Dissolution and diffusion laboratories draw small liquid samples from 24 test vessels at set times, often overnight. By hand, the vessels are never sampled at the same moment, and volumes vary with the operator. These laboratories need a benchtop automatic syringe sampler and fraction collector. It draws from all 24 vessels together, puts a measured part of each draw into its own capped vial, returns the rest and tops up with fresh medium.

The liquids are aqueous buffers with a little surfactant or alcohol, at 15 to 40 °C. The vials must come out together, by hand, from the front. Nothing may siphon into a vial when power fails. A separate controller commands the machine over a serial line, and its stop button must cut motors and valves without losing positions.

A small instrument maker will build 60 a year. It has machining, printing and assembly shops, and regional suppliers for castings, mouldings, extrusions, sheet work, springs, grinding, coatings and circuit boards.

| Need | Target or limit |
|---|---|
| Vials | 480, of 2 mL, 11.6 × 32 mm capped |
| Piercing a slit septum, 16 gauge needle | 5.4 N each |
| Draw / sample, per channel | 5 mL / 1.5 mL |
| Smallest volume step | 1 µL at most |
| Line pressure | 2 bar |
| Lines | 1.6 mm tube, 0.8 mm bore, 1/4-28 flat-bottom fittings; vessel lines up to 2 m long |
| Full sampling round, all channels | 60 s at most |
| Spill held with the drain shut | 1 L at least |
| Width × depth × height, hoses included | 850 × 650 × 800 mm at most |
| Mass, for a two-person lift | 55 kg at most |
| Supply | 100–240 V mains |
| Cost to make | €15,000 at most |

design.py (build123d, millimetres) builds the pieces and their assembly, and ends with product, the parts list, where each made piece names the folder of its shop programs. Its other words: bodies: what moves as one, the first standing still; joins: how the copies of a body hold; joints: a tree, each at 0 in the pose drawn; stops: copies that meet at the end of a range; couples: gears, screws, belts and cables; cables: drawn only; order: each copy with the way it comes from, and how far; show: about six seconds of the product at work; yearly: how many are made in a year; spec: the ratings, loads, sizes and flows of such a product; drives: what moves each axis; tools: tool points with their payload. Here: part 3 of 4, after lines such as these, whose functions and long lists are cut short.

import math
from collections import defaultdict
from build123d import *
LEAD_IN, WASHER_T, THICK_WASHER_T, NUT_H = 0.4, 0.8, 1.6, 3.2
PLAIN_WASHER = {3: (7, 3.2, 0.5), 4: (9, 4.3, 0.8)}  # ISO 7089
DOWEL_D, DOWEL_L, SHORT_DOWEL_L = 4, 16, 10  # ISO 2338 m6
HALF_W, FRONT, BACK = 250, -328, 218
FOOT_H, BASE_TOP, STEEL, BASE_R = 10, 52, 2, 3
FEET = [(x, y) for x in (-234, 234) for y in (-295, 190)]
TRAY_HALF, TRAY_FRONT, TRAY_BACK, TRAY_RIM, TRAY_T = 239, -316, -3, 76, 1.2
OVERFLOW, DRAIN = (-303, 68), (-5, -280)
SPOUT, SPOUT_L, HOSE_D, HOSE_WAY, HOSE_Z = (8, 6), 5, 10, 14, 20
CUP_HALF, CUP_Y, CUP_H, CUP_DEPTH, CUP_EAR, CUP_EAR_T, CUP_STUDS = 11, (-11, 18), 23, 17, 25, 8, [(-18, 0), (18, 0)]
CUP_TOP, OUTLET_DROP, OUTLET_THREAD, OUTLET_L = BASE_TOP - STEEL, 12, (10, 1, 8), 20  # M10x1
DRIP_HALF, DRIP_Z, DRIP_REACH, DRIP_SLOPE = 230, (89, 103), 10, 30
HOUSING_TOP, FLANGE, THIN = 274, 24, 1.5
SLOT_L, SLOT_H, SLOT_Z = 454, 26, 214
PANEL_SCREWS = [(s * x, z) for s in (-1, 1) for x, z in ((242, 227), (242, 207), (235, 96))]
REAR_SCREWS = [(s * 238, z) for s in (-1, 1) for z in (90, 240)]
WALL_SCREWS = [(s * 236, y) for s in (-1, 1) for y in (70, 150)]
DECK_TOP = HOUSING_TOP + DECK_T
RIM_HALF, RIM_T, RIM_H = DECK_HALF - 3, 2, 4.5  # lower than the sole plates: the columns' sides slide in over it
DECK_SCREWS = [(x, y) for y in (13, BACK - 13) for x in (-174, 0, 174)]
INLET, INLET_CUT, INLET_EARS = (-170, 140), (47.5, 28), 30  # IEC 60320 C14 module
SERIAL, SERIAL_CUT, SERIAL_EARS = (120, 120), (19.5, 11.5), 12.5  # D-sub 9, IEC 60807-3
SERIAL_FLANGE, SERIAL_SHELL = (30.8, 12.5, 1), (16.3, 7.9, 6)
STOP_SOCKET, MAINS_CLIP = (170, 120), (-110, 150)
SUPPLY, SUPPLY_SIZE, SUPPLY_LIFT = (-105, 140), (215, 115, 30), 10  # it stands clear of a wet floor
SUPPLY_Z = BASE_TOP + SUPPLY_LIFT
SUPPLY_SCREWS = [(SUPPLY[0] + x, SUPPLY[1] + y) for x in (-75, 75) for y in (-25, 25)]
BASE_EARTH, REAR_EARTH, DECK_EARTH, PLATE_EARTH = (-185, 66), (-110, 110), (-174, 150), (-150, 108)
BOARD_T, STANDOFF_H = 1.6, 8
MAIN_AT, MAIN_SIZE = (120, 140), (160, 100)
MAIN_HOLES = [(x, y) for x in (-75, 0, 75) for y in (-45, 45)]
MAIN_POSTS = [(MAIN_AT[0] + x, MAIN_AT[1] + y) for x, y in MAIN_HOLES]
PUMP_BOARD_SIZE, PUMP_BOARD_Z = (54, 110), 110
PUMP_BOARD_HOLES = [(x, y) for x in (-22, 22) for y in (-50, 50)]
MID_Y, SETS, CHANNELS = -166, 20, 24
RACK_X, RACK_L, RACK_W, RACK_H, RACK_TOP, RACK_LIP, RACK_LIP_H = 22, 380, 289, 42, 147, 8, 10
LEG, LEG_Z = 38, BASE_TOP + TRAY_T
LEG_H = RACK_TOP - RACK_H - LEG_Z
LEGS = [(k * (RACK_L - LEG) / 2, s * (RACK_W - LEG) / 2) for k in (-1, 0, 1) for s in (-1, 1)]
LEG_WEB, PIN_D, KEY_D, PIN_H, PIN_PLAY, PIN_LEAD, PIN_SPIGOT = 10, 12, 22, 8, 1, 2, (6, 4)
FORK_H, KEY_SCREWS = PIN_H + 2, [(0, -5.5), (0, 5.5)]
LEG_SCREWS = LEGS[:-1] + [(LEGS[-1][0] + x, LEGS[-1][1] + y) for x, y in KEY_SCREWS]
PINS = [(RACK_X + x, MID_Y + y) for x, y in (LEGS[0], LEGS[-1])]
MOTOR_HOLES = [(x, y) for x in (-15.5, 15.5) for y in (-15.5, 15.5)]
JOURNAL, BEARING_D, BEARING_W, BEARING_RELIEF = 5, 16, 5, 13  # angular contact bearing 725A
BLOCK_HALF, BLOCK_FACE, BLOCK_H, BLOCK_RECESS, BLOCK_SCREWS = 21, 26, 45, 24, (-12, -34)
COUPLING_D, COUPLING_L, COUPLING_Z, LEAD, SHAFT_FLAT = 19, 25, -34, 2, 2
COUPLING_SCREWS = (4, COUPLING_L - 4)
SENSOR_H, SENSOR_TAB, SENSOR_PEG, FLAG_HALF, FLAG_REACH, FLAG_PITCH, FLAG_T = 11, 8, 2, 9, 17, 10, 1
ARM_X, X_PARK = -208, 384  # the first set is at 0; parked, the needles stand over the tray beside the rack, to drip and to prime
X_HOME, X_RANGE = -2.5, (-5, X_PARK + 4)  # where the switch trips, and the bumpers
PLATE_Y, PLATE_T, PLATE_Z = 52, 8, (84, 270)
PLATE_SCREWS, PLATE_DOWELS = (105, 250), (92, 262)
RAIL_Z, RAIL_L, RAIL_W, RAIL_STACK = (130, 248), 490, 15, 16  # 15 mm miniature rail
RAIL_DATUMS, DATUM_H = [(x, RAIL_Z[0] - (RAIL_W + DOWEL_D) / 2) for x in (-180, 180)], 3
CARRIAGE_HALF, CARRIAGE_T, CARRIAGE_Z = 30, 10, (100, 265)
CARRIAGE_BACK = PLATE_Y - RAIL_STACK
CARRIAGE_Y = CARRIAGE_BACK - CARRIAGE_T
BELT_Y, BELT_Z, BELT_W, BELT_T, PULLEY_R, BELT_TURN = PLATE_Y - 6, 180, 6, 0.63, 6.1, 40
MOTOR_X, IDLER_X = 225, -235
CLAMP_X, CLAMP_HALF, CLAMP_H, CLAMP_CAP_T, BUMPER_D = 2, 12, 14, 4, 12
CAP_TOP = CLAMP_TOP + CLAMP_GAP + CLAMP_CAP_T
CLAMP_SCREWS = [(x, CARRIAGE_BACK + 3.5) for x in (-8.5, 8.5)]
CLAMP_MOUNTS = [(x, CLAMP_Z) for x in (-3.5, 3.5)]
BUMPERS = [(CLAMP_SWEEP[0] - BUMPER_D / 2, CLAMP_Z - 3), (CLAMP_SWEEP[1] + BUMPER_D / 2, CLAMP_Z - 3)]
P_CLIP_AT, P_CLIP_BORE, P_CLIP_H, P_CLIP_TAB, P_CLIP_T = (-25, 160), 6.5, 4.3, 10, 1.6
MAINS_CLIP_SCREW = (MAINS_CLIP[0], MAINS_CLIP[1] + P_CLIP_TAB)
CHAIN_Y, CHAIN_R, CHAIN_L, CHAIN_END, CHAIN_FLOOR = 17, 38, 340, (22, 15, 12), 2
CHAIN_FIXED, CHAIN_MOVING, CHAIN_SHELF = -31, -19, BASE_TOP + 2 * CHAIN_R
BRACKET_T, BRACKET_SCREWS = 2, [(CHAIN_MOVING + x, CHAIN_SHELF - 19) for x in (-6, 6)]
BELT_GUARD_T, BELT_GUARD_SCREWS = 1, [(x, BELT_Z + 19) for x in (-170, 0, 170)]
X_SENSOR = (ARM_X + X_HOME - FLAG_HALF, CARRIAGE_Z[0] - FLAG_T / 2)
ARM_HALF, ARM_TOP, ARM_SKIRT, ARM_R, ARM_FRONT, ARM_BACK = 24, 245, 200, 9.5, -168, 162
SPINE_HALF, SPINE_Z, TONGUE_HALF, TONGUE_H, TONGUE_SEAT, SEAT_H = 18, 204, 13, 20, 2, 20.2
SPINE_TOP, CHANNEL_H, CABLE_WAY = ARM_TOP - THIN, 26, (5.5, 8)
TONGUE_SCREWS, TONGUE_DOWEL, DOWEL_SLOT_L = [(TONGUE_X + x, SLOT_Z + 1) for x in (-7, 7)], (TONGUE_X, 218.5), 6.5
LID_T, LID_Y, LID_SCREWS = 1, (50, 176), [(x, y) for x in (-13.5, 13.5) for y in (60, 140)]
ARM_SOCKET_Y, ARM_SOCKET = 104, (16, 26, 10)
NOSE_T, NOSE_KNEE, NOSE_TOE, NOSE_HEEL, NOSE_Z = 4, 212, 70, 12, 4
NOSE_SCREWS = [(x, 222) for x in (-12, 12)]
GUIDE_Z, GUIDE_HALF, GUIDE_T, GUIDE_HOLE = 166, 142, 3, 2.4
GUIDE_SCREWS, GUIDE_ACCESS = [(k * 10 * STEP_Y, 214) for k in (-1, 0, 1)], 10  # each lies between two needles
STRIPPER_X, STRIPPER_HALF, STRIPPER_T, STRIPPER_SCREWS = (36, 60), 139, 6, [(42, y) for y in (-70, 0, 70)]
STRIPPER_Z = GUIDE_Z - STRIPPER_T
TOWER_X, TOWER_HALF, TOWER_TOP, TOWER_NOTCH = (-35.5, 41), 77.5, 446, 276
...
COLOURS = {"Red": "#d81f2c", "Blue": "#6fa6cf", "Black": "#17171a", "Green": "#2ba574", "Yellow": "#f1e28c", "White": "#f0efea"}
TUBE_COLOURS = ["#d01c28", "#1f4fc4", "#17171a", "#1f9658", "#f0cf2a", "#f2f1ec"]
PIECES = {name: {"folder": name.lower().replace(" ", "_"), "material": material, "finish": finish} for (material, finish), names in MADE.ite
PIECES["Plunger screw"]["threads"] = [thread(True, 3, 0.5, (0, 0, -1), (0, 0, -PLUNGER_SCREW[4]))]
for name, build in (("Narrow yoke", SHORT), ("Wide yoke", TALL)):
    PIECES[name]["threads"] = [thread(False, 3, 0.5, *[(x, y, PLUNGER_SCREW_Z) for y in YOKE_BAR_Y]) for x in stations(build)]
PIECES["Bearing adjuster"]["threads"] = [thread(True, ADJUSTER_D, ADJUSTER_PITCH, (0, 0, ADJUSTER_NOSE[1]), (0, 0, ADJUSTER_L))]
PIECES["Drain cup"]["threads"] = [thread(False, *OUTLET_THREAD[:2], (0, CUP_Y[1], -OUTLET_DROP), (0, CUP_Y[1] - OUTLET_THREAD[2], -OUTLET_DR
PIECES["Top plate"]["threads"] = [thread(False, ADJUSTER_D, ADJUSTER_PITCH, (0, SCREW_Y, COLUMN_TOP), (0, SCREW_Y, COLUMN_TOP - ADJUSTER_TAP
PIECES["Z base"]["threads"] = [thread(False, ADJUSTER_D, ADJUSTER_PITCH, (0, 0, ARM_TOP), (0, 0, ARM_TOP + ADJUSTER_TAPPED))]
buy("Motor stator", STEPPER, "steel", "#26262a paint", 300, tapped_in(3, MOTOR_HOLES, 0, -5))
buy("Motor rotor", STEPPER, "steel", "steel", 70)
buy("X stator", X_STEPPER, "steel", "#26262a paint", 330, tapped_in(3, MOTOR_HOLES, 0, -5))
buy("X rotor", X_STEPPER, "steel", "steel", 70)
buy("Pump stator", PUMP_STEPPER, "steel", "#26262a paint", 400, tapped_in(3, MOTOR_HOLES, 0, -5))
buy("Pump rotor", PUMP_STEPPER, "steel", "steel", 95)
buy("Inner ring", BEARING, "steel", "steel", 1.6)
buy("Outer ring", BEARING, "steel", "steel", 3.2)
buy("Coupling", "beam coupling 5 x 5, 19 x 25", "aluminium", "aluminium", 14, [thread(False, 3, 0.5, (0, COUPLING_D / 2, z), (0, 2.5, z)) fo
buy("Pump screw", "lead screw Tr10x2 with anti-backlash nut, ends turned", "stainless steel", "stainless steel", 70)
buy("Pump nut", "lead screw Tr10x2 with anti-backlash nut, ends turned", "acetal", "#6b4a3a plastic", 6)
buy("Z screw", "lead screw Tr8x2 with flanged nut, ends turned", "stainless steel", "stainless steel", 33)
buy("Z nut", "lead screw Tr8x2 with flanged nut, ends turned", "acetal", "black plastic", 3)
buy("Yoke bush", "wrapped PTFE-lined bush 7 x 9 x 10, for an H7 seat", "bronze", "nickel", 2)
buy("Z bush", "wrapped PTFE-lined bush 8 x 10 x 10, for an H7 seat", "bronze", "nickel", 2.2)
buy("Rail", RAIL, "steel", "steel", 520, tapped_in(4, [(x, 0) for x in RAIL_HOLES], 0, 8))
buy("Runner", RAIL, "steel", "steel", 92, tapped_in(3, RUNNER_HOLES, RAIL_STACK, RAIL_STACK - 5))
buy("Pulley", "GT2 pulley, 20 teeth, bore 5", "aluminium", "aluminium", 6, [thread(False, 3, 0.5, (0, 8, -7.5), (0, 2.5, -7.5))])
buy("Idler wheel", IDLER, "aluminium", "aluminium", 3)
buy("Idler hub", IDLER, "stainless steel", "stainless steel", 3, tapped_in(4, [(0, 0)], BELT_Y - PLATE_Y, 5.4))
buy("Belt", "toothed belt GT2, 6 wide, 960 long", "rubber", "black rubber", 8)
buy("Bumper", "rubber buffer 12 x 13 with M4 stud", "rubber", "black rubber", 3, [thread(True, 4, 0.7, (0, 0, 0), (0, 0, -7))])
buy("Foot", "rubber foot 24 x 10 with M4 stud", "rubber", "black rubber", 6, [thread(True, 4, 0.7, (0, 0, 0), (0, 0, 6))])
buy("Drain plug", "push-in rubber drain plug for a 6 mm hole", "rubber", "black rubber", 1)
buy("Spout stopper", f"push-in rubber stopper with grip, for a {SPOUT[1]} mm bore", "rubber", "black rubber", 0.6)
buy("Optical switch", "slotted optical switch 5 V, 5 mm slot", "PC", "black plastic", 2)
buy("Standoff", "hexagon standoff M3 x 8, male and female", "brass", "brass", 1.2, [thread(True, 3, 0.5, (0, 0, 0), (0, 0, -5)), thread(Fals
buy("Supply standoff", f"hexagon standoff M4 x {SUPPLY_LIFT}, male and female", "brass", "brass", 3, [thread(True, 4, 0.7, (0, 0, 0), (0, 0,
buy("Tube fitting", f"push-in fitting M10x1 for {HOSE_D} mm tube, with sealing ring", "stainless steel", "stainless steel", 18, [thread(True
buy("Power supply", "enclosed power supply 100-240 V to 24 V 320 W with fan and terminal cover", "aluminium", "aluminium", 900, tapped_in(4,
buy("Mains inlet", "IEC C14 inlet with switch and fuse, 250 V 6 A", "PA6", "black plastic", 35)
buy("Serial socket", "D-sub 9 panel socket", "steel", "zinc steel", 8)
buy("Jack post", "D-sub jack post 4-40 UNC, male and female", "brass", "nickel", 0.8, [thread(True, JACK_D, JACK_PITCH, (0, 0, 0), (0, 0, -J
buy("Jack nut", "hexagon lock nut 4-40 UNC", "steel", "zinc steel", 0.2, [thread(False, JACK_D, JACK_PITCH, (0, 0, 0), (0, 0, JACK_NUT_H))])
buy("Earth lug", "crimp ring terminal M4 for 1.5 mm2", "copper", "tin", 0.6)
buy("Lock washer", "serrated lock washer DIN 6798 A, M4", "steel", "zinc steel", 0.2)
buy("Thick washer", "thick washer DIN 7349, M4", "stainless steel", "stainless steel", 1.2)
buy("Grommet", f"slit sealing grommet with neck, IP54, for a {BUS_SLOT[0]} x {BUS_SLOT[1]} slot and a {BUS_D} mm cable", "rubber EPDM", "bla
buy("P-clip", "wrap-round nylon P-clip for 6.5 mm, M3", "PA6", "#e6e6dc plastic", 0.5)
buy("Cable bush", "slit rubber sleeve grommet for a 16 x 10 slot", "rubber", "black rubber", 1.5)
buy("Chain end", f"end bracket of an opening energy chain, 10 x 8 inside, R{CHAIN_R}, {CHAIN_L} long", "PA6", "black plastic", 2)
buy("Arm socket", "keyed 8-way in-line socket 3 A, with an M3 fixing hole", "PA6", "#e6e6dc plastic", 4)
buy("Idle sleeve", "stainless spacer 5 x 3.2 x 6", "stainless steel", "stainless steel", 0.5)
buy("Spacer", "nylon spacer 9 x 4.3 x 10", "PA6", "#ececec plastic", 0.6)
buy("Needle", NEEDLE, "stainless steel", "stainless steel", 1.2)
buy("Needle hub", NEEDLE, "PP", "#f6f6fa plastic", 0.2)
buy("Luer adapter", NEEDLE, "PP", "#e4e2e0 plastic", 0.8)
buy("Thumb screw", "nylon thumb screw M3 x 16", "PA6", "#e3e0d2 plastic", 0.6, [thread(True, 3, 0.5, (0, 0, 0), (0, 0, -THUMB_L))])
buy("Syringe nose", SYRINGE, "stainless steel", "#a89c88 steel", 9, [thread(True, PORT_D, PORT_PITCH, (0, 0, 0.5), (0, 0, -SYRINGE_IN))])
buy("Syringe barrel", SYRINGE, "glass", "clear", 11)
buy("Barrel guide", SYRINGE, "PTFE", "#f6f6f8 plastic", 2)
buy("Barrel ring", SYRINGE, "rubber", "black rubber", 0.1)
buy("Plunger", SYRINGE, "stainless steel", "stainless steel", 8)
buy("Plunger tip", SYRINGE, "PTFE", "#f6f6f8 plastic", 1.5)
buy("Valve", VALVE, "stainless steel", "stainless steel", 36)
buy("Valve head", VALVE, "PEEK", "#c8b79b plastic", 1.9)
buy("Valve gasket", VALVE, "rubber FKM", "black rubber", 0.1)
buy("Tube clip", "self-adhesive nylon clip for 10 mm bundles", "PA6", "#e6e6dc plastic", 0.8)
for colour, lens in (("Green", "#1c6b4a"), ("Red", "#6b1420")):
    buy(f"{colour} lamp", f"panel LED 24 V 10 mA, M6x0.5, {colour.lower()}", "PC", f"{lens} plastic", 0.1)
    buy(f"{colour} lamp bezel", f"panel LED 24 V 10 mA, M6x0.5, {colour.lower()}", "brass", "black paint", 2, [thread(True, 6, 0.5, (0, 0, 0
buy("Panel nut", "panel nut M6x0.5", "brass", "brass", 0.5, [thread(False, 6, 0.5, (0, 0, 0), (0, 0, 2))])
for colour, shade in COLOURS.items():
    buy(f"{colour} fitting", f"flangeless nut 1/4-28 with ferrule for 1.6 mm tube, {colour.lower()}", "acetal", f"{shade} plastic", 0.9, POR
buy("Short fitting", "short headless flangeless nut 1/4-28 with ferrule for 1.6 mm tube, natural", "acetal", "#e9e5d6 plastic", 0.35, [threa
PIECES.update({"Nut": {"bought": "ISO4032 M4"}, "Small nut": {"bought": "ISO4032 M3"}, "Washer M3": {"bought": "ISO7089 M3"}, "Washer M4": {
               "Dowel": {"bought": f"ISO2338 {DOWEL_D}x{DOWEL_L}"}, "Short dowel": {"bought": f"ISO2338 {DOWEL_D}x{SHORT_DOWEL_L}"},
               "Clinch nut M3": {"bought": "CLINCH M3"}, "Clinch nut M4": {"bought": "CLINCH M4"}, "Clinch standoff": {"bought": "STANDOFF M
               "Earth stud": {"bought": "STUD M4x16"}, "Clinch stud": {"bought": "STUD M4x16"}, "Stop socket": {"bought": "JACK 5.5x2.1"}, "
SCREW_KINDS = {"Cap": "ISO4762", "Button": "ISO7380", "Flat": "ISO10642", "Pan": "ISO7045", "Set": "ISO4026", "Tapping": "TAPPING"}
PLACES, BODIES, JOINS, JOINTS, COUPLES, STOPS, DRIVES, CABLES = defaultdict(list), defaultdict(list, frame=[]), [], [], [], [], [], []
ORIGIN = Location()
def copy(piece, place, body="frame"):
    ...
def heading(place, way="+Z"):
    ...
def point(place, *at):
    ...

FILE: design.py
class Steps(list):
    """A sub-assembly: its steps, the frame that its pieces are drawn in, and the body that they move with."""

    def __init__(self, frame=ORIGIN, body="frame"):
        super().__init__()
        self.frame, self.body = frame, body

    def step(self, names, way, travel):
        self.append({"put": names, "from": way, "travel": travel} if self else {"put": names})
        return names

    def put(self, piece, way="+Z", travel=60, at=ORIGIN, body=None):
        return self.step([copy(piece, self.frame * at, body or self.body)], heading(self.frame, way), travel)[0]

    def plug(self, piece, places, travel=25, body=None, way="+Z"):
        """Like pieces that go in along their own axis."""
        return self.step([copy(piece, self.frame * p, body or self.body) for p in places], heading(self.frame * places[0], way), travel)

    def screws(self, kind, places, body=None, recess=0):
        word, size = kind.split()
        PIECES[f"{word} screw {size}"] = {"bought": f"{SCREW_KINDS[word]} {size}", "finish": "blackened steel" if kind == "Flat M4x16" else "stainless steel"}
        return self.plug(f"{word} screw {size}", places, float(size.split("x")[1]) + recess + 3, body)

    def unit(self, parts, at, way="+Z", travel=60):
        """The parts of one bought unit, as (piece, body) pairs."""
        return self.step([copy(piece, self.frame * at, body) for piece, body in parts], heading(self.frame * at, way), travel)

    def group(self, name, steps, way, travel):
        self.append({"group": name, "steps": list(steps)})
        self.append({"put": ["@" + name], "from": heading(self.frame, way), "travel": travel} if len(self) > 1 else {"put": ["@" + name]})


def join(names, other, how):
    JOINS.extend([name, other, how] for name in names)


def cable(d, colour, *runs):
    """runs: a body's name, then the points that it holds, and so on."""
    held, body = [], None
    for item in runs:
        if isinstance(item, str):
            body = item
        else:
            held.append((body, Vector(*item)))
    way = lambda k: ((held[k][1] - held[max(k - 1, 0)][1]).normalized() if k else Vector()) + ((held[k + 1][1] - held[k][1]).normalized() if k + 1 < len(held) else Vector())
    CABLES.append({"d": d, "finish": f"{colour} plastic", "through": [[b, [round(v, 2) for v in p], [round(v, 3) for v in way(k).normalized()]] for k, (b, p) in enumerate(held)]})


def mount_board(steps, piece, place, hole_points):
    steps.plug(piece, [place], 20)
    steps.screws("Button M3x6", [place * Pos(x, y, BOARD_T) for x, y in hole_points])


def earth_lugs(face, turns):
    """On a masked patch: a serrated washer, then the lugs; a nut follows the first, so that the supply's earth core has its own."""
    return [face * Pos(0, 0, (n + 1) * WASHER_T + NUT_H * (n > 0)) * Rot(0, 0, turn) for n, turn in enumerate(turns)]


BASE_LUGS = earth_lugs(spots("+Z", BASE_TOP, [BASE_EARTH])[0], (180, 0, 90, 225, 315))
REAR_LUGS = earth_lugs(spots("-Y", BACK - STEEL, [REAR_EARTH])[0], (270,))
DECK_LUGS = earth_lugs(spots("-Z", HOUSING_TOP, [DECK_EARTH])[0], (90,))
PLATE_LUGS = earth_lugs(spots("+Y", PLATE_Y + PLATE_T, [PLATE_EARTH])[0], (90,))


def earth_stud(steps, sheet, lugs):
    face = lugs[0] * Pos(0, 0, -WASHER_T)
    join(steps.plug("Earth stud", [face * Pos(0, 0, -STEEL)], 20, way="-Z"), sheet, "press")
    steps.plug("Lock washer", [face], 18)
    for lug in lugs:
        steps.plug("Earth lug", [lug], 18)
        if lug is lugs[0] or lug is lugs[-1]:
            steps.plug("Nut", [lug * Pos(0, 0, WASHER_T)], 18)


def earth_screw(steps, lugs, screw):
    steps.plug("Lock washer", [lugs[0] * Pos(0, 0, -WASHER_T)], 10)
    steps.plug("Earth lug", lugs, 10)
    steps.screws(screw, [lugs[0] * Pos(0, 0, WASHER_T)])


def press_dowels(steps, holder, places, sunk=DOWEL_L / 2, piece="Dowel"):
    join(steps.plug(piece, [place * Pos(0, 0, -sunk) for place in places], sunk + 4), holder, "press")


def mount_chain_end(steps, x, z):
    steps.put("Chain end", "+Z", 15, Pos(x, CHAIN_Y, z))
    steps.screws("Button M3x6", spots("+Z", z + CHAIN_FLOOR, chain_screws(x)), recess=CHAIN_END[2])


def mount_flag(steps, place, body=None):
    steps.plug("Flag", [place], 10, body)
    steps.screws("Button M3x6", [place * Pos(x, 0, FLAG_T) for x in FLAG_HOLES], body)


def mount_sensor(steps, place):
    steps.plug("Optical switch", [place], 15)
    steps.screws("Button M3x10", [place * Pos(SENSOR_TAB, 0, 3)])


def mount_p_clip(steps, place):
    steps.plug("P-clip", [place], 12)
    steps.screws("Button M3x8", [place * Pos(P_CLIP_TAB, 0, P_CLIP_T)])


def mount_lamps(steps, thickness, places):
    for colour, place in places.items():
        bezel, lamp = steps.unit([(f"{colour} lamp bezel", "frame"), (f"{colour} lamp", "frame")], place, "+Z", 16)
        join([lamp], bezel, "press")
        steps.plug("Panel nut", [place * Pos(0, 0, -thickness - 2)], 12, way="-Z")


def place_at(origin, x_dir, z_dir):
    return Plane(origin, WAYS[x_dir], WAYS[z_dir]).location


def bearing(steps, shoulder, screw, spindle, fixed):
    """Only its inner ring is pressed, so that no force of assembly goes through the balls. It lies on the shoulder's -z side."""
    inner, _ = steps.unit([("Inner ring", spindle), ("Outer ring", fixed)], shoulder * Pos(0, 0, -BEARING_W), "-Z", 25)
    join([inner], screw, "press")


def screw_drive(steps, place, screw, nut, axis, fixed, kind, rated, peak, speed):
    """Block, coupling and motor on the driven end of a lead screw that has both its bearings. The screw locks itself; set screws bear on flats, with threadlocker."""
    spindle = f"{axis} spindle"
    motor = Steps(steps.frame * place, fixed)
    parts = motor.unit([(f"{kind} stator", fixed), (f"{kind} rotor", spindle)], Pos(0, 0, -BLOCK_H))
    on_motor, on_screw = spots("+Y", SHAFT_FLAT + 5, [(0, COUPLING_Z + z) for z in COUPLING_SCREWS])
    motor.put("Coupling", "+Z", 20, Pos(0, 0, COUPLING_Z), spindle)
    motor.screws("Set M3x5", [on_motor], spindle)
    motor.put("Drive block", "+Z", 45)
    motor.screws("Cap M3x25", spots("+Z", -BLOCK_RECESS, MOTOR_HOLES), recess=BLOCK_RECESS)
    steps.append({"group": f"{axis} motor", "steps": list(motor)})
    steps.append({"put": [f"@{axis} motor"], "from": heading(motor.frame, "-Z"), "travel": 30})
    steps.screws("Set M3x5", [place * on_screw], spindle)
    JOINTS.append({"name": spindle, "type": "hinge", "on": fixed, "moves": spindle, "at": point(steps.frame * place, 0, 0, 0), "axis": [0, 0, 1]})
    COUPLES.append({"follows": spindle, "drive": axis, "ratio": -360 / LEAD, "between": [screw, nut], "unit": True})
    DRIVES.append({"joint": axis, "by": parts, "rated": rated, "peak": peak, "speed": speed, "brake": False})


def slide_joint(name, on, at, axis, ends):
    JOINTS.append({"name": name, "type": "slide", "on": on, "moves": name, "at": at, "axis": axis, "range": [end for end, _ in ends]})
    STOPS.extend({"joint": name, "at": end, "between": pair} for end, pair in ends)


def press_bushes(steps, piece, holder, points, zs, length):
    join(steps.plug(piece, [Pos(x, y, zs[1] - length) for x, y in points], 15), holder, "press")
    join(steps.plug(piece, [Pos(x, y, zs[0] + length) * Rot(180, 0, 0) for x, y in points], 15), holder, "press")


def x_drive():
    steps, rear = Steps(), PLATE_Y + PLATE_T
    plate = steps.put("Rail plate")
    press_dowels(steps, plate, spots("-Y", PLATE_Y, RAIL_DATUMS), SHORT_DOWEL_L - DATUM_H, "Short dowel")
    earth_screw(steps, PLATE_LUGS, "Pan M4x8")
    for z in RAIL_Z:
        steps.step([copy("Rail", place_at((0, PLATE_Y, z), "+X", "-Y")), copy("Runner", place_at((ARM_X, PLATE_Y, z), "+X", "-Y"), "x")], WAYS["-Y"], 30)
    steps.screws("Cap M4x14", spots("+Y", rear, RAIL_SCREWS[0]))  # the lower rail lies on its two dowels
    motor, wheel = Steps(), place_at((MOTOR_X, BELT_Y, BELT_Z), "+X", "-Y")
    parts = motor.unit([("X stator", "frame"), ("X rotor", "x pulley")], place_at((MOTOR_X, rear, BELT_Z), "+X", "-Y"))
    pulley = motor.plug("Pulley", [wheel], 30, "x pulley")[0]
    motor.screws("Set M3x5", [wheel * p for p in spots("+Y", SHAFT_FLAT + 5, [(0, -7.5)])], "x pulley")
    steps.group("x motor", motor, "+Y", 40)
    steps.screws("Flat M3x12", spots("-Y", PLATE_Y, X_MOTOR_SCREWS))
    idler = place_at((IDLER_X, BELT_Y, BELT_Z), "+X", "-Y")
    steps.unit([("Idler hub", "frame"), ("Idler wheel", "idler")], idler, "+Z", 20)
    steps.plug("Thick washer", spots("+Y", rear, [(IDLER_X, BELT_Z)]), 10)
    steps.screws("Cap M4x16", spots("+Y", rear + THICK_WASHER_T, [(IDLER_X, BELT_Z)]))  # slackened from the rear to tension the belt
    steps.append({"put": [copy("Belt", place_at(((MOTOR_X + IDLER_X) / 2, BELT_Y, BELT_Z), "+X", "-Y"))], "in_place": "wound"})
    bumpers = steps.plug("Bumper", spots("-Y", PLATE_Y, BUMPERS), 12)
    home, clamp_at = Pos(ARM_X, 0, 0), Pos(ARM_X + CLAMP_X, 0, 0)
    clamp = steps.put("Belt clamp", "-Y", 30, clamp_at, "x")
    steps.put("Clamp cap", "-Y", 30, clamp_at, "x")
    steps.screws("Cap M3x10", [clamp_at * p for p in spots("+Z", CAP_TOP, CLAMP_SCREWS)], "x")
    steps.put("Belt guard", "-Y", 30)
    steps.screws("Button M3x8", spots("-Y", PLATE_Y - BELT_GUARD_T, BELT_GUARD_SCREWS))
    mount_sensor(steps, place_at((X_SENSOR[0], PLATE_Y, X_SENSOR[1]), "-X", "-Y"))
    carriage = Steps(home, "x")
    carriage.put("Carriage")
    mount_flag(carriage, place_at((0, CARRIAGE_Y + CARRIAGE_T / 2, CARRIAGE_Z[0]), "-X", "-Z"))
    mount_p_clip(carriage, place_at((P_CLIP_AT[0], CARRIAGE_Y, P_CLIP_AT[1]), "+X", "-Y"))
    steps.group("carriage", carriage, "-Y", 40)
    steps.screws("Cap M3x12", [clamp_at * p for p in spots("-Y", CARRIAGE_Y + 3.5, CLAMP_MOUNTS)], "x")
    steps.screws("Cap M3x10", spots("-Y", CARRIAGE_Y + 3.5, [(ARM_X + x, z) for x, z in RUNNER_SCREWS]), "x")
    steps.screws("Cap M4x14", spots("+Y", rear, RAIL_SCREWS[1]))  # each with the carriage run up to it, which sets the upper rail parallel
    bracket = Steps(home, "x")
    bracket.put("Chain bracket")
    mount_chain_end(bracket, CHAIN_MOVING, CHAIN_SHELF)
    steps.group("chain bracket", bracket, "-Y", 20)
    steps.screws("Button M3x8", [home * p for p in spots("-Y", CARRIAGE_Y - BRACKET_T, BRACKET_SCREWS)], "x")
    slide_joint("x", "frame", [ARM_X, PLATE_Y, SLOT_Z], [1, 0, 0], [(end, [clamp, bumper]) for end, bumper in zip(X_RANGE, bumpers)])
    for name, x in (("x pulley", MOTOR_X), ("idler", IDLER_X)):
        JOINTS.append({"name": name, "type": "hinge", "on": "frame", "moves": name, "at": [x, BELT_Y, BELT_Z], "axis": [0, -1, 0]})
    # The clamp is no wheel: it is fast to the belt's lower run
    COUPLES.append({"follows": "x pulley", "drive": "x", "ratio": 360 / BELT_TURN, "between": [pulley, clamp], "belt": "Belt-1"})
    COUPLES.append({"follows": "idler", "drive": "x pulley", "between": ["Idler wheel-1", pulley], "belt": "Belt-1"})
    DRIVES.append({"joint": "x", "by": parts, "rated": 50, "peak": 60, "speed": 100, "brake": False})
    return steps


ARM = Pos(ARM_X, MID_Y, 0)


def z_unit():
    steps, moving = Steps(ARM, "x"), Steps(ARM, "z")
    slide = moving.put("Z slide")
    press_bushes(moving, "Z bush", slide, Z_RODS, SLIDE_Z, Z_BUSH[2])
    drive = place_at((0, 0, Z_DRIVE_Z), "+Y", "-Z")
    screw, nut = moving.step([copy("Z screw", ARM * drive, "z spindle"), copy("Z nut", ARM * Pos(0, 0, BRIDGE_TOP), "z")], WAYS["+Z"], 100)
    moving.screws("Cap M3x10", spots("+Z", BRIDGE_TOP + Z_NUT[3], [(0, y) for y in both(Z_NUT[5])]))
    mount_flag(moving, place_at((Z_FLAG[0], SLIDE_HALF, Z_FLAG[1]), "-Z", "+Y"))
    moving.put("Hanger", "+X", 20)
    moving.screws("Flat M4x16", spots("+X", BAR_X[0], HANGER_SCREWS))
    bearing(moving, Pos(0, 0, Z_BASE_TOP), screw, "z spindle", "x")
    steps.put("Z base")
    steps.plug("Z rod", [Pos(x, y, Z_BASE_TOP - Z_ROD_SEATS[0]) for x, y in Z_RODS], 15)
    steps.screws("Flat M4x12", spots("-Z", ARM_TOP, Z_RODS))
    collars = steps.plug("Stop collar", [Pos(x, y, Z_BASE_TOP) for x, y in Z_RODS], 125)
    steps.group("z slide", moving, "+Z", 130)
    head = steps.put("Z head", "+Z", 40)
    steps.screws("Flat M4x12", spots("+Z", Z_HEAD_Z + Z_HEAD_T, Z_RODS))
    motor = Steps(ARM, "x")
    bearing(steps, drive, screw, "z spindle", "x")
    screw_drive(steps, drive, screw, nut, "z", "x", "Motor", 200, 360, 25)
    motor.put("Z upright")
    mount_sensor(motor, place_at((-BLOCK_FACE, *Z_SENSOR), "+Z", "+X"))
    steps.group("z upright", motor, "-X", 30)
    steps.screws("Flat M4x16", spots("-X", UPRIGHT_X, UPRIGHT_SCREWS + Z_BLOCK_SCREWS))
    steps.plug("Bearing adjuster", spots("-Z", Z_BASE_TOP - BEARING_W, [(0, 0)]), 15)
    slide_joint("z", "x", point(ARM, 0, 0, SLIDE_Z[0]), [0, 0, 1], [(-Z_TRAVEL, [slide, collars[0]]), (Z_HEAD_Z - SLIDE_Z[1], [slide, head])])
    return steps

def arm():
    steps = Steps(ARM, "x")
    spine = steps.put("Spine")
    press_dowels(steps, spine, spots("+Z", SPINE_TOP, Z_BASE_DOWELS))
    press_dowels(steps, spine, spots("+Y", TONGUE_END, [TONGUE_DOWEL]))
    socket = spots("-Z", SPINE_Z + CHANNEL_H, [(0, ARM_SOCKET_Y)])
    steps.plug("Arm socket", socket, 30)
    steps.screws("Cap M3x16", [socket[0] * Pos(0, 0, ARM_SOCKET[2])], recess=CHANNEL_H - ARM_SOCKET[2])
    steps.put("Arm cover", "+Z", 60)
    join(steps.plug("Cable bush", spots("+Z", ARM_TOP, [ARM_CABLE_HOLE]), 20), spine, "press")
    steps.group("z unit", z_unit(), "+Z", 30)
    steps.screws("Cap M4x16", spots("+Z", Z_BASE_TOP - Z_BASE_RECESS, Z_BASE_SCREWS), recess=Z_BASE_RECESS - 4)
    tower = Steps(ARM, "x")
    cover = tower.put("Tower cover")
    join([tower.put("Tower side", "-X", 10)], cover, "weld")  # TIG, ground flush
    steps.group("tower", tower, "+Z", 220)
    steps.screws("Button M4x8", spots("-X", TOWER_X[0], TOWER_SCREWS))
    steps.put("Needle bar", "+X", 30, body="z")
    steps.screws("Cap M4x25", spots("+X", BAR_X[1] - 5, BAR_SCREWS), "z")
    for line in (0, 1):
        parts = (("Needle", 0), ("Needle hub", 0), ("Luer adapter", HUB_H))
        steps.step([copy(piece, ARM * Pos(x, y, HUB_Z + z), "z") for x, y in NEEDLES[line::2] for piece, z in parts], WAYS["+Z"], 300)
        steps.plug("Thumb screw", spots("+X", NEEDLES[line][0] + NEEDLE_D / 2 + THUMB_L, [(y, THUMB_Z[line]) for _, y in NEEDLES[line::2]]), 20, "z")
    guide = Steps(ARM, "x")
    guide.put("Needle guide")
    guide.put("Stripper", "-Z", 10)
    guide.screws("Flat M3x10", spots("-Z", STRIPPER_Z, STRIPPER_SCREWS))
    steps.group("needle guide", guide, "-Z", 30)
    steps.screws("Button M4x10", spots("+X", SPINE_HALF + GUIDE_T, GUIDE_SCREWS))
    join(steps.plug("Tube clip", spots("+X", TOWER_X[1], [(y, TOWER_CLIP_Z) for y in TOWER_CLIPS]), 15), cover, "glue")
    return steps


def pump_frame(k):
    return Pos(PUMP_X[k], ROD_Y, DECK_TOP + SOLE_T + BUILDS[k]["height"])


def board_place(build):
    return place_at((0, BACK_PLATE_Y - STANDOFF_H, PUMP_BOARD_Z - build["height"]), "+X", "-Y")


LOWER_MANIFOLD = Pos(0, POST_Y - ROD_Y, WHITE_T + POST_L + TALL["thick"] - TALL["height"] - SOLE_T) * Rot(0, 0, 180)


def fit_valves(steps, build):
    places = [steps.frame * Pos(x, y, -build["thick"]) for y in build["banks"] for x in stations(build, 6)]
    steps.step([copy(piece, place) for place in places for piece in ("Valve", "Valve head", "Valve gasket")], WAYS["-Z"], 8)
    steps.screws("Cap M2x8", spots("-Z", -build["thick"] - VALVE_EAR_T, valve_screws(build)))


def fit_nuts(steps, rows):
    steps.step([copy(f"{colour} fitting", steps.frame * place) for row in rows for colour, place in zip(COLOURS, row)], heading(steps.frame * rows[0][0]), 10)


def port_row(build, z):
    return spots("-Y", build["front"], [(x, z) for x in stations(build, 6)])


def pump_head(k):
    """Manifold, syringes, rods, yoke and crossbar."""
    build, axis, frame = BUILDS[k], f"p{k + 1}", pump_frame(k)
    tall, xs = build is TALL, stations(build, 6)
    steps, moving = Steps(frame), Steps(frame, axis)
    manifold_copy = steps.put("Manifold" if tall else "Deep manifold")
    fit_valves(steps, build)
    parts = [(piece, "frame") for piece in ("Syringe nose", "Syringe barrel", "Barrel guide", "Barrel ring")] + [("Plunger", axis), ("Plunger tip", axis)]
    steps.step([copy(piece, frame * Pos(x, 0, 0), body) for x in xs for piece, body in parts], WAYS["+Z"], 15)
    steps.plug("Guide rod", [Pos(x, y, -ROD_SEAT) for x, y in rods(build)], ROD_SEAT + 6)
    press_bushes(moving, "Yoke bush", moving.put("Wide yoke" if tall else "Narrow yoke"), rods(build), YOKE_Z, YOKE_BUSH[2])
    steps.group(f"yoke {k + 1}", moving, "+Z", 160)
    if tall:
        steps.plug("Idle sleeve", spots("-Y", YOKE_BAR_Y[0], [(x, PLUNGER_SCREW_Z) for x in stations(build) if x not in xs]), 10, axis)
    steps.plug("Plunger screw", [p * Rot(0, 0, 35 * n) for n, p in enumerate(spots("-Y", -YOKE_BAR_Y[0], [(x, PLUNGER_SCREW_Z) for x in stations(build)]))], 25, axis)
    steps.put("Wide crossbar" if tall else "Narrow crossbar", "+Z", 15)
    steps.screws("Flat M4x20", spots("+Z", CROSSBAR_Z[1], rods(build)))
    for side, y, z in ([("-X", -12, -9), ("+X", -25, -21)], [("-X", -10, -9), ("+X", -24, -18)], [("-X", -2, -9)], [("+X", 0, -9)])[k]:
        join(steps.plug("Tube clip", spots(side, WAYS[side][0] * (build["rods"] + LEG_HALF), [(y, z)]), 15), manifold_copy, "glue")
    return steps


def pump(k):
    build, axis, frame = BUILDS[k], f"p{k + 1}", pump_frame(k)
    size, rear = "Tall" if build is TALL else "Short", COLUMN_Y + COLUMN_T
    steps, drive, back = Steps(frame), Steps(frame, axis), Steps(frame)
    column_copy = steps.put(f"{size} column")
    press_dowels(steps, column_copy, spots("-Y", COLUMN_Y, manifold_dowels(build)))
    for z, tab in zip(PUMP_SENSORS, ("-Z", "+Z")):
        mount_sensor(steps, place_at((LINK_X, rear, z), tab, "+Y"))
    link = drive.put("Drive link")
    screw, nut = drive.step([copy("Pump screw", frame * Pos(0, SCREW_Y, BLOCK_Z), f"{axis} spindle"), copy("Pump nut", frame * Pos(0, SCREW_Y, LINK_Z[1]) * Rot(0, 0, 90), axis)], WAYS["+Z"], 80)
    drive.screws("Cap M3x10", spots("+Z", LINK_Z[1] + PUMP_NUT[3], PUMP_NUT_SCREWS))
    mount_flag(drive, place_at((LINK_HALF, LINK_FLAG_Y, YOKE_SCREW_Z), "+Z", "+X"))
    lower, upper = Pos(0, SCREW_Y, BLOCK_Z), spots("-Z", BLOCK_Z + PUMP_SCREW_L, [(0, SCREW_Y)])[0]
    for shoulder in (lower, upper):  # pressed before the motor goes on, with the screw's other end on the anvil
        bearing(drive, shoulder, screw, f"{axis} spindle", "frame")
    screw_drive(drive, lower, screw, nut, axis, "frame", "Pump", 350, 430, 10)
    drive.put("Top plate", "+Z", 15, body="frame")
    steps.group(f"drive {k + 1}", drive, "+Y", 40)
    steps.screws("Flat M4x16", spots("-Y", COLUMN_Y, PUMP_BLOCK_SCREWS))
    back.put(f"{size} back plate")
    back.plug("Standoff", [board_place(build) * Pos(x, y, -STANDOFF_H) for x, y in PUMP_BOARD_HOLES], 10)
    mount_board(back, "Pump board", board_place(build), PUMP_BOARD_HOLES)
    steps.group(f"back {k + 1}", back, "+Y", 30)
    steps.screws("Flat M4x16", spots("+Y", BACK_PLATE_Y + COLUMN_T, TOP_SCREWS))
    steps.put("Sole plate", "-Z", 10, Pos(0, 0, -build["height"]))
    steps.screws("Flat M4x16", spots("-Z", -build["height"] - SOLE_T, FOOT_SCREWS))
    if build is TALL:
        steps.put("Lamp plate", "-Y", 10)
        steps.screws("Button M3x8", spots("-Y", COLUMN_Y - SIDE_T, LAMP_PLATE_SCREWS))
        mount_lamps(steps, SIDE_T, dict(zip(("Red", "Green"), spots("-Y", COLUMN_Y - SIDE_T, PLATE_LAMPS))))
    steps.group(f"head {k + 1}", pump_head(k), "-Y", 40)
    washers = spots("-Y", build["front"] + build["recess"], manifold_screws(build))
    steps.plug(f"Washer M{build['bolt']}", washers, 12)
    steps.screws("Cap M3x35" if build is TALL else "Cap M4x50", [p * Pos(0, 0, PLAIN_WASHER[build["bolt"]][2]) for p in washers])
    steps.screws("Cap M4x35", spots("-Y", CROSSBAR_FRONT + 5, TOP_SCREWS))
    steps.plug("Bearing adjuster", spots("+Z", BLOCK_Z + PUMP_SCREW_L + BEARING_W, [(0, SCREW_Y)]), 15)
    steps.screws("Cap M4x20", spots("-Y", YOKE_BAR_Y[0], [(0, YOKE_SCREW_Z)]), axis)
    if build is TALL:
        steps.plug("Short fitting", port_row(build, build["rows"][1]), 10)  # first, while its key has room
    fit_nuts(steps, [port_row(build, z) for z in (build["rows"][:1] if build is TALL else build["rows"])])
    slide_joint(axis, "frame", point(frame, 0, 0, YOKE_SCREW_Z), [0, 0, 1], [(end, [link, column_copy]) for end in (-OVERRUN, STROKE + OVERRUN)])
    return steps


def close_pump(steps, k):
    """Sides and cap go on last, when the bus cable, the valves and the lamps are plugged into the board."""
    build, frame = BUILDS[k], pump_frame(k)
    for at in (ORIGIN, Pos(0, 0, COLUMN_TOP - build["height"]) * Rot(0, 180, 0)):
        steps.put("Tall column side" if build is TALL else "Short column side", "+Y", 150, frame * at)
    steps.screws("Button M3x8", [frame * p for p in spots("+Y", COLUMN_BACK, side_screws(build))])
    cap = steps.put("Top cap", "+Z", 50, frame)
    steps.screws("Flat M3x8", [frame * p for p in spots("+Z", COLUMN_TOP + WHITE_T, CAP_SCREWS)])
    if k == 1:
        join(steps.plug("Tube clip", [frame * p * Rot(0, 0, 90) for p in spots("+Z", COLUMN_TOP + WHITE_T, CAP_CLIPS)], 15), cap, "glue")


def deck():
    steps = Steps()
    plate = steps.put("Deck")
    join(steps.plug("Grommet", [p * Rot(0, 0, 90) for p in spots("+Z", DECK_TOP, [bus_hole(x) for x in PUMP_X])], 12), plate, "press")  # each round its bus cable
    earth_screw(steps, DECK_LUGS, "Pan M4x6")
    join([steps.put("Deck rim", "+Y", 10)], plate, "glue")  # in a bead of adhesive sealant, tight all along
    for build, x0 in zip(BUILDS, PUMP_X):
        cover_at, feet = Pos(x0, COVER_Y, DECK_TOP), on_deck([x0], COVER_SCREWS)
        if build is TALL:
            steps.put("Guard", "+Z", 20, Pos(x0, GUARD_Y, DECK_TOP))
            steps.screws("Pan M4x8", spots("+Z", DECK_TOP + SIDE_T, on_deck([x0], [(x, GUARD_Y + y) for x, y in GUARD_SCREWS])))
            steps.put("Valve cover", "+Z", 20, cover_at)
            steps.plug("Post", spots("+Z", DECK_TOP + WHITE_T, feet), 20)
            steps.screws("Flat M4x16", spots("-Z", HOUSING_TOP, feet))
            corners = [(x, DECK_TOP + COVER_HOLE_Z) for x, _ in feet]
            steps.step([copy("Spacer", p) for p in spots("+Y", COVER_Y + WHITE_T, corners)], WAYS["+Z"], 40)
            steps.screws("Flat M3x20", spots("-Y", COVER_Y, corners))
        else:
            steps.put("Lamp cover", "+Z", 20, cover_at)
            steps.screws("Pan M4x8", spots("+Z", DECK_TOP + WHITE_T, feet))
            mount_lamps(steps, WHITE_T, dict(zip(("Green", "Red"), [cover_at * p for p in spots("-Y", 0, COVER_LAMPS)])))
    return steps


def mount_pumps(steps):
    for k, x0 in enumerate(PUMP_X):
        steps.group(f"pump {k + 1}", pump(k), "+Z", 120)
        steps.screws("Flat M4x10", spots("+Z", DECK_TOP + SOLE_T, on_deck([x0], [(x, ROD_Y + y) for x, y in SOLE_SCREWS])))
        if BUILDS[k] is TALL:
            lower = Steps(pump_frame(k) * LOWER_MANIFOLD)
            lower.put("Lower manifold")
            fit_valves(lower, TALL)
            fit_nuts(lower, [spots("+Z", -TOP_PORT_EXTRA, [(-x, 0) for x in stations(TALL, 6)])])
            lower.plug("Short fitting", [place for z in TALL["rows"] for place in port_row(TALL, z)], 10)  # with their tubes, on the bench
            steps.append({"group": f"lower manifold {k + 1}", "steps": list(lower)})
            steps.append({"put": [f"@lower manifold {k + 1}"], "path": [[0, 0, 38], [0, -60, 0]]})
            raised, flush = [lower.frame * p for p in spots("+Z", 0, rods(TALL))][::-1 if k == 2 else 1]
            steps.plug("Spacer", [raised], 10)
            steps.plug("Washer M4", [raised * Pos(0, 0, SPACER_L)], 10)
            steps.screws("Pan M4x35", [raised * Pos(0, 0, SPACER_L + WASHER_T)])
            steps.plug("Thick washer", [flush], 10)
            steps.screws("Pan M4x25" if k == 2 else "Cap M4x25", [flush * Pos(0, 0, THICK_WASHER_T)])
    for k in range(len(PUMP_X)):
        close_pump(steps, k)


def tray():
    steps = Steps()
    channel = steps.put("Drip tray")
    for way, y in (("-Y", TRAY_FRONT), ("+Y", TRAY_BACK - TRAY_T)):
        join([steps.put("Tray end", way, 10, Pos(0, y, 0))], channel, "weld")  # TIG, tight all along, ground round
    join(steps.plug("Spout", spots("+Z", LEG_Z, [DRAIN]), 10, way="-Z"), channel, "weld")  # TIG, flush with the floor
    for piece, place in zip(("Locating pin", "Key pin"), spots("+Z", LEG_Z, PINS)):
        join(steps.plug(piece, [place], 10), channel, "solder")  # silver-brazed by torch
    join(steps.plug("Drain plug", spots("-X", -TRAY_HALF, [OVERFLOW]), 22), channel, "press")
    join(steps.plug("Spout stopper", spots("+Z", LEG_Z, [DRAIN]), 12), "Spout-1", "press")  # drawn shut
    return steps, channel


def rack():
    """With the arm parked, the left hand lifts its left lip off the pin and over the tray's rim, and draws it 100 to the left.
    Its fork leaves the key pin, and its right lip comes out from under the arm; then both hands take it."""
    steps = Steps(Pos(RACK_X, MID_Y, 0), "rack")
    steps.put("Rack", at=Pos(0, 0, RACK_TOP))
    legs = steps.plug("Rack leg", spots("+Z", LEG_Z, LEGS[:-1]), 10, way="-Z")
    steps.plug("Key leg", spots("+Z", LEG_Z, LEGS[-1:]), 10, way="-Z")
    steps.screws("Tapping 3.5x19", spots("-Z", LEG_Z + LEG_H - LEG_WEB, LEG_SCREWS))
    JOINTS.append({"name": "rack", "type": "slide", "on": "frame", "moves": "rack", "at": [*PINS[0], LEG_Z], "axis": [0, 0, 1], "range": [0, FORK_H],
                   "after": {"x": X_PARK}, "lifts_off": True, "comes_out": True})
    return steps, legs[0]


MAIN_BOARD = Pos(*MAIN_AT, BASE_TOP + STANDOFF_H)


def panel(piece, *nuts):
    """A sheet with its clinch nuts, one list of places for each face."""
    steps = Steps()
    sheet = steps.put(piece)
    for places in nuts:
        join(steps.plug("Clinch nut M4", places, 8), sheet, "press")
    return steps, sheet


def machine():
    underside = BASE_TOP - STEEL
    steps, base = panel("Base")
    for side, level, points in (("+Z", FOOT_H + STEEL, FEET), ("-Z", underside, WALL_SCREWS)):
        for s in (-1, 1):
            nuts = [copy("Clinch nut M4", place) for place in spots(side, level, [p for p in points if p[0] * s > 0])]
            steps.append({"put": nuts, "path": [[0, 0, 8 * WAYS[side][2]], [-40 * s, 0, 0], [0, 0, -60]]})
            join(nuts, base, "press")
    join(steps.plug("Clinch nut M3", spots("-Z", underside, chain_screws(CHAIN_FIXED)), 8), base, "press")
    join(steps.plug("Clinch standoff", spots("+Z", underside, MAIN_POSTS), 14, way="-Z"), base, "press")
    earth_stud(steps, base, BASE_LUGS)
    steps.plug("Foot", spots("+Z", FOOT_H, FEET), 12, way="-Z")
    join(steps.plug("Clinch stud", spots("-Z", BASE_TOP, DRAIN_STUDS), 20, way="-Z"), base, "press")
    cup = Steps(Pos(*DRAIN, CUP_TOP))
    cup.put("Drain cup")
    cup.plug("Tube fitting", spots("+Y", CUP_Y[1], [(0, -OUTLET_DROP)]), 12)
    steps.group("drain cup", cup, "-Z", 20)
    steps.plug("Washer M4", spots("-Z", CUP_TOP - CUP_EAR_T, DRAIN_STUDS), 20)
    steps.plug("Nut", spots("-Z", CUP_TOP - CUP_EAR_T - WASHER_T, DRAIN_STUDS), 20)
    supply = Steps()
    supply.put("Power supply", at=Pos(*SUPPLY, SUPPLY_Z))
    supply.plug("Supply standoff", spots("-Z", SUPPLY_Z, SUPPLY_SCREWS), 8)
    steps.group("power supply", supply, "+Z", 40)
    steps.screws("Pan M4x8", spots("-Z", underside, SUPPLY_SCREWS))
    mount_board(steps, "Main board", MAIN_BOARD, MAIN_HOLES)
    mount_chain_end(steps, CHAIN_FIXED, BASE_TOP)
    for wall, front, rear in (("Left wall", PANEL_SCREWS[:3], REAR_SCREWS[:2]), ("Right wall", PANEL_SCREWS[3:], REAR_SCREWS[2:])):
        steps.group(wall.lower(), panel(wall, spots("+Y", 2 * STEEL, front), spots("-Y", BACK - 2 * STEEL, rear))[0], "+Z", 20)
    steps.plug("Lock washer", spots("+Z", BASE_TOP + STEEL, WALL_SCREWS), 10)  # they bite through the coat, and earth the walls
    steps.screws("Pan M4x8", spots("+Z", BASE_TOP + STEEL + WASHER_T, WALL_SCREWS))
    steps.group("x drive", x_drive(), "+Z", 220)
    for side, x in (("-X", -HALF_W), ("+X", HALF_W)):
        press_dowels(steps, "Rail plate-1", spots(side, x, [(PLATE_Y + PLATE_T / 2, z) for z in PLATE_DOWELS]), SHORT_DOWEL_L, "Short dowel")
        steps.screws("Button M4x10", spots(side, x, [(PLATE_Y + PLATE_T / 2, z) for z in PLATE_SCREWS]))
    front, sheet = panel("Front panel")
    join([front.put("Drip lip", "-Y", 10)], sheet, "weld")  # spot welds; its top edge is sealed before coating
    join(front.plug("Clinch nut M4", spots("-Z", HOUSING_TOP - STEEL, DECK_SCREWS[:3]), 8), sheet, "press")
    steps.group("front panel", front, "-Y", 40)
    lowest = PANEL_SCREWS[2::3]
    steps.plug("Lock washer", spots("-Y", 0, lowest), 10)  # they earth the front panel
    steps.screws("Button M4x8", spots("-Y", -WASHER_T, lowest) + spots("-Y", 0, [p for p in PANEL_SCREWS if p not in lowest]))
    (tray_steps, channel), (rack_steps, first_leg) = tray(), rack()
    steps.append({"group": "tray", "steps": list(tray_steps)})
    steps.append({"put": ["@tray"], "path": [[0, 0, SPOUT_L], [0, -DRIP_REACH, 0], [0, 0, 40]]})  # in under the drip lip
    join([channel], base, "rests")
    steps.group("rack", rack_steps, "+Z", 40)
    STOPS.append({"joint": "rack", "at": 0, "between": [first_leg, channel]})
    steps.group("arm", arm(), "-Y", 40)
    steps.screws("Cap M5x20", spots("+Y", CARRIAGE_BACK, [(ARM_X + x, z) for x, z in TONGUE_SCREWS]), "x")
    steps.append({"put": [copy("Spine lid", ARM, "x")], "path": [[0, -15, 0], [0, 0, -30]]})  # once the chain's cables are plugged in
    steps.screws("Button M3x6", [ARM * p for p in spots("-Z", SPINE_Z - LID_T, LID_SCREWS)], "x")
    steps.put("Nose plate", "-Y", 30, ARM, "x")
    steps.screws("Flat M5x16", [ARM * p for p in spots("-Y", ARM_FRONT - NOSE_T, NOSE_SCREWS)], "x")
    steps.group("deck", deck(), "+Z", 30)
    steps.screws("Flat M4x16", spots("+Z", DECK_TOP, DECK_SCREWS[:3]))
    mount_pumps(steps)
    steps.put("Yellow fitting", "-Y", 10, SPARE_NUT)  # it hangs on a spare line
    rear, sheet = panel("Rear panel", spots("-Z", HOUSING_TOP - STEEL, DECK_SCREWS[3:]))
    earth_stud(rear, sheet, REAR_LUGS)
    rear.plug("Mains inlet", spots("+Y", BACK, [INLET]), 35)
    rear.screws("Pan M3x8", spots("+Y", BACK + 2, ears(INLET, INLET_EARS)))
    rear.plug("Small nut", [p * Rot(0, 0, 30) for p in spots("-Y", BACK - STEEL, ears(INLET, INLET_EARS))], 8)
    rear.plug("Serial socket", [place_at((SERIAL[0], BACK, SERIAL[1]), "-X", "+Y")], 20)
    rear.plug("Jack post", [p * Rot(0, 0, 30) for p in spots("+Y", BACK + SERIAL_FLANGE[2], ears(SERIAL, SERIAL_EARS))], 12)
    rear.plug("Jack nut", [p * Rot(0, 0, 30) for p in spots("-Y", BACK - STEEL, ears(SERIAL, SERIAL_EARS))], 8)
    rear.plug("P-clip", [place_at((MAINS_CLIP[0], BACK - STEEL, MAINS_CLIP[1]), "+Z", "-Y")], 12)  # it grips the sleeve of the mains cores
    rear.screws("Pan M3x8", spots("+Y", BACK, [MAINS_CLIP_SCREW]))
    rear.plug("Small nut", spots("-Y", BACK - STEEL - P_CLIP_T, [MAINS_CLIP_SCREW]), 8)
    rear.plug("Stop socket", spots("+Y", BACK, [STOP_SOCKET]), 20)
    rear.plug("Socket nut", spots("-Y", BACK - STEEL, [STOP_SOCKET]), 16)
    steps.group("rear panel", rear, "+Y", 40)  # last: every plug is reached from the rear
    steps.screws("Button M4x8", spots("+Y", BACK, REAR_SCREWS))
    steps.screws("Flat M4x16", spots("+Z", DECK_TOP, DECK_SCREWS[3:]))
    return steps


ORDER = machine()


# Tubing. Each needle has its own coloured tube; six make a bundle, and four bundles the arching wrap.
# The clips grip the bundles; below them each tube has a free bow, long enough for the needles' whole stroke. Each pump feeds one bundle.
LIME, PALE, RED, GREEN, GREY, NATURAL = "#b5dc3c", "#c9dab0", "#f03228", "#12a85a", "#3a3a3e", "#e4e2e0"
CLIP_X, WRAP_FOOT, WRAP_HEAD = ARM_X + TOWER_X[1] + CLIP_H, (-243, -171, 471), (-17, 40, 628)
BOW_FLAT, BOW_SPARE, SLEEVE_L = 12, 1, 11
# Where the right pumps' tubes enter their bundles, and a point further in
GAP_X = (PUMP_X[2] + PUMP_X[3]) / 2
NEEDLE_MOUTHS = {2: [(0, 54, 350), (0, 56, 362)], 3: [(196, 30, 287), (184, 30, 286)]}
MEDIUM_MOUTH, CELL_MOUTH = ([(GAP_X, y, z) for y in (60, 72)] for z in (310, 322))
# Where the left pumps' medium lines branch from the red bundle and their cell lines from the green one
LEFT_GAP_X, MEDIUM_BRANCH, CELL_BRANCH = (PUMP_X[0] + PUMP_X[1]) / 2, (-170, 56, 418), (-160, 88, 345)
SEAM_D, SEAM_SHADES = 0.8, {LIME: "#6f8f22", PALE: "#9fb56a", RED: "#b01c16", GREEN: "#0a6436", NATURAL: "#c4c4c0"}


def bow(start, end, toward):
    """Two points beside the line from start to end, so far out that the way over them is longer than that line with the needles down."""
    chord, needed = end - start, (end - start - Vector(0, 0, Z_TRAVEL)).length + BOW_SPARE
    along = chord.normalized()
    out = (toward - along * toward.dot(along)).normalized() * math.sqrt((needed - BOW_FLAT) ** 2 - (chord.length - BOW_FLAT) ** 2) / 2
    return [start + chord / 2 + out + along * side * BOW_FLAT / 2 for side in (-1, 1)]


def bundle(d, colour, *runs):
    """Tubes in spiral wrap. Its seam winds along each stretch that one body holds, a turn in one and a half diameters."""
    cable(d, colour, *runs)
    held = [(body, Vector(*at), Vector(*way)) for body, at, way in CABLES[-1]["through"]]
    for body in dict.fromkeys(body for body, _, _ in held):
        own = [(at, way) for holder, at, way in held if holder == body]
        line = Wire([Edge.make_bezier(a, a + u * (b - a).length / 3, b - v * (b - a).length / 3, b) for (a, u), (b, v) in zip(own, own[1:])])
        count, across, seam = round(4 * line.length / d), Vector(1, 0, 0), []
        for k in range(count + 1):
            ahead = line.tangent_at(k / count)
            across = (across - ahead * across.dot(ahead)).normalized().rotate(Axis((0, 0, 0), ahead), 60)
            seam.append(line.position_at(k / count) + across * (d - SEAM_D / 2) / 2)
        cable(SEAM_D, SEAM_SHADES[colour], body, *seam)


def laid_tube(colour, *corners):
    """Straight from corner to corner, with a bend at each."""
    corners = [Vector(*corner) for corner in corners]
    legs = [(b - a).normalized() for a, b in zip(corners, corners[1:])]
    through = [(corners[0], legs[0])]
    for corner, before, after in zip(corners[1:], legs, legs[1:]):
        half = math.radians(before.get_angle(after)) / 2
        reach, middle = TUBE_BEND * math.tan(half), corner + (after - before).normalized() * TUBE_BEND * (1 / math.cos(half) - 1)
        through += [(corner - before * reach, before), (middle, (before + after).normalized()), (corner + after * reach, after)]
    through.append((corners[-1], legs[-1]))
    CABLES.append({"d": TUBE_D, "finish": f"{colour} plastic", "through": [["frame", [round(v, 2) for v in at], [round(v, 3) for v in way]] for at, way in through]})

for n, (x, y) in enumerate(NEEDLES):
    top, spread = (ARM_X + x, MID_Y + y, HUB_Z + HUB_H + ADAPTER_H), n % 6 - 2.5
    mouth = Vector(CLIP_X + 1.5 * (n % 2), MID_Y + TOWER_CLIPS[n // 6] + 1.3 * spread, TOWER_CLIP_Z - 16)
    neck = Vector(*top) + Vector(0, 0, SLEEVE_L)
    upper, lower = bow(mouth, neck, Vector(1, 3 * spread + math.copysign(1.5, spread), 0))
    cable(TUBE_D, TUBE_COLOURS[n % 6], "x", mouth + Vector(0, 0, 12), mouth, upper, "z", lower, neck, top)
    for k in (1, -2):  # it leaves the bundle and enters the sleeve upright
        CABLES[-1]["through"][k][2] = list(WAYS["-Z"])
    cable(TUBE_D + 1.4, TUBE_COLOURS[n % 6], "z", neck, top)  # sleeve
OVER_TOWER = [[(-178, -218, 470), (-215, -194, 476), (-243, -176, 476), (-252, -160, 476)], [(-178, -195, 464), (-215, -184, 464), (-243, -176, 466), (-252, -160, 468)],
              [(-178, -160, 462), (-210, -173, 463), (-236, -170, 466), (-245, -156, 468)], [(-176, -136, 470), (-208, -163, 477), (-236, -169, 476), (-245, -156, 476)]]
for y, over in zip(TOWER_CLIPS, OVER_TOWER):
    bundle(BUNDLE_D, LIME, "x", (CLIP_X, MID_Y + y, TOWER_CLIP_Z - 16), (CLIP_X, MID_Y + y, TOWER_CLIP_Z + 6), *over)
    first, ahead = Vector(over[0]), Vector(*CABLES[-2]["through"][2][2])
    cable(BUNDLE_D + 1.5, COLOURS["White"], "x", first - 5 * ahead, first + 5 * ahead)  # its tag
bundle(WRAP_D, PALE, "x", WRAP_FOOT, (-249, -156, 472), (-244, -128, 473), "frame", (-24, 35, 623), WRAP_HEAD)  # it hangs free between its ends
cable(WRAP_D + 2, COLOURS["White"], "x", (-244, -168.5, 471), (-245.2, -165.5, 471.2))  # cable tie
bundle(BUNDLE_D - 1, LIME, "frame", (-178, 34, 366), (-178, 34, 390), (-175, 45, 440), (-174, 54, 506), (-174, 64, 575), (-172, 73, 606), (-152, 79, 618), (-126, 79, 616), (-79, 79, 616), (-39, 79, 616), (-14, 56, 628))
bundle(BUNDLE_D - 1, LIME, "frame", (-4, 35, 364), (-4, 35, 388), (-3, 62, 435), (0, 84, 475), (0, 88, 540), (0, 80, 600), (-6, 54, 630))
bundle(BUNDLE_D - 1, LIME, "frame", (-12, 44, 622), (4, 34, 604), (17, 25, 557), (15, 28, 503), (4, 40, 452), (0, 57, 422), (0, 57, 402), *NEEDLE_MOUTHS[2][::-1])  # from the wrap to the third pump
bundle(BUNDLE_D - 1, RED, "frame", (-344, 47, 372), (-344, 47, 396), (-364, 65, 448), (-389, 85, 481), (-401, 105, 519), (-392, 120, 552), (-362, 135, 583), (-318, 145, 608), (-264, 150, 620),
       (-222, 150, 613), (-180, 140, 576), (-160, 118, 524), (-161, 103, 456), MEDIUM_BRANCH, (-170, 49, 396), (-170, 49, 380))
bundle(BUNDLE_D, GREEN, "frame", (-330, 22, 322), (-357, 32, 345), (-369, 48, 387), (-372, 62, 424), (-388, 85, 463), (-386, 100, 503), (-366, 115, 546), (-337, 125, 586), (-303, 130, 612), (-261, 130, 618),
       (-214, 130, 611), (-168, 130, 569), (-144, 130, 525), (-131, 125, 482), (-136, 110, 391), CELL_BRANCH, (-174, 50, 330), (-170, 22, 330))
bundle(BUNDLE_D, GREEN, "frame", (-344, 32, 366), (-367, 60, 394), (-389, 88, 426), (-394, 108, 468), (-381, 122, 509), (-358, 128, 553), (-326, 134, 592))
bundle(BUNDLE_D - 1, LIME, "frame", (-19, 44, 633), (-9, 67, 633), (-1, 94, 618), (8, 112, 590), (22, 120, 540), (30, 120, 470), (28, 112, 400), (26, 107, 358),
       (17, 98, 311), (3, 84, 294), (-4, 64, 288), (1, 41, 287), (17, 28, 288), (49, 28, 290), (77, 34, 289), *NEEDLE_MOUTHS[3][::-1])  # from the wrap to the fourth pump
# Each pair's medium and cell lines leave between its pumps over the deck, for the user's bottle and vessels
for gap_x, side, start, drop in ((GAP_X, -1, MEDIUM_MOUTH, 5), (GAP_X, 1, CELL_MOUTH, 5), (LEFT_GAP_X, -1, [MEDIUM_BRANCH], 82), (LEFT_GAP_X, 1, [CELL_BRANCH], 22)):
    x, z = gap_x + side * (BUNDLE_D / 2 + 1), DECK_TOP + RIM_H + BUNDLE_D / 2 + 1
    bundle(BUNDLE_D, NATURAL, "frame", *start, (x, 110, start[0][2] - drop), (x, 175, z + 3), (x, 200, z), (x, BACK + 12, z))

# The left pumps' three rows of ports: medium, needles and cells.
FANS = [((-344, 47, 372), (-178, 34, 366), (-330, 22, 322)), ((-170, 49, 380), (-4, 35, 364), (-170, 22, 330))]
for k, ends in enumerate(FANS):
    for row, (z, end) in enumerate(zip(SHORT["rows"], ends)):
        side = math.copysign(1, end[0] - PUMP_X[k])
        for n, x in enumerate(stations(SHORT)):
            port = Vector(point(pump_frame(k), x, SHORT["front"] - FITTING_L + 5, z))
            reach, into = abs(end[0] - port.X), Vector(end)
            out = Vector(port.X + side * 6, -3 - 0.03 * reach, port.Z - 3)
            if row == 2:
                cable(TUBE_D + 0.3, TUBE_COLOURS[n], "frame", port, port - Vector(0, 6, 0), (port.X - 3, 2, 358 - n), (port.X - 10, 4 + n, 343 - 2 * n), into + Vector(8, -4, n - 2.5), into)
            else:
                cable(TUBE_D + 0.3, TUBE_COLOURS[n], "frame", port, port - Vector(0, 7, 0), out, ((port.X + end[0]) / 2 + side * 5, -6 - 0.12 * reach, port.Z - 8 - (0.04 + 0.06 * row) * reach),
                      (end[0] + side * (n - 2.5), 10, end[2] - 14), into - Vector(0, 3, 7), into)
# The right pumps' jumpers
for k in (2, 3):
    for colour, x in zip(TUBE_COLOURS, stations(TALL, 6)):
        upper, lower = pump_frame(k) * Pos(x, TALL["front"] - FITTING_L, TALL["rows"][0]), pump_frame(k) * LOWER_MANIFOLD * Pos(-x, 0, FITTING_L - TOP_PORT_EXTRA)
        cable(TUBE_D + 0.3, colour, "frame", point(upper, 0, 5, 0), point(upper, 0, -1, 0), point(upper, 0, -11, -7), point(lower, 0, 0, 6), point(lower, 0, 0, -5))
# The right pumps' three rows of ports. Upper valve off: medium. Upper valve on: cells, or with the lower valve on too, needles.
# Each row drops between the lower manifold and the guard in a plane of its own, and runs side by side to its bundle
TUBE_PITCH, REAR_PLANE = TUBE_D + 0.4, POST_Y - TALL["front"] + SHORT_FITTING_L + TUBE_BEND + 0.2
MEDIUM_PLANE, NEEDLE_LEVELS = ROD_Y + TALL["front"] - SHORT_FITTING_L - TUBE_BEND, {2: 336, 3: 288}
for k in (2, 3):
    upper, lower, (top_row, bottom_row) = pump_frame(k), pump_frame(k) * LOWER_MANIFOLD, TALL["rows"]
    lines = [(upper, bottom_row, MEDIUM_PLANE, MEDIUM_MOUTH[0][2], MEDIUM_MOUTH), (lower, bottom_row, REAR_PLANE, CELL_MOUTH[0][2], CELL_MOUTH),
             (lower, top_row, REAR_PLANE + TUBE_PITCH, NEEDLE_LEVELS[k], NEEDLE_MOUTHS[k])]
    for frame, row, y, level, mouth in lines:
        side = math.copysign(1, mouth[0][0] - PUMP_X[k])
        turn_x = mouth[0][0] if mouth[0][1] > GUARD_Y else mouth[0][0] - side * TALL["pitch"] / 2
        for n, (x, port_y, port_z) in enumerate(sorted(point(frame * place, 0, 0, -PORT_DEPTH) for place in port_row(TALL, row))):
            z, drop = level + side * (n - 2.5) * TUBE_PITCH, [(x, y, port_z)]
            if frame is upper:  # it leans aside, to pass between the lower manifold's nuts
                drop.append((x + TALL["pitch"] / 2, y, port_z - 36))
            laid_tube("clear" if frame is upper else TUBE_COLOURS[n], (x, port_y, port_z), *drop, (drop[-1][0], y, z), (turn_x, y, z), *mouth)
# Two spare lines hang between the pairs.
cable(TUBE_D + 0.3, TUBE_COLOURS[5], "frame", (-4, 35, 364), (-3, 16, 335), (0, -7, 303), (11, -10, 266), (17, -10, 244))
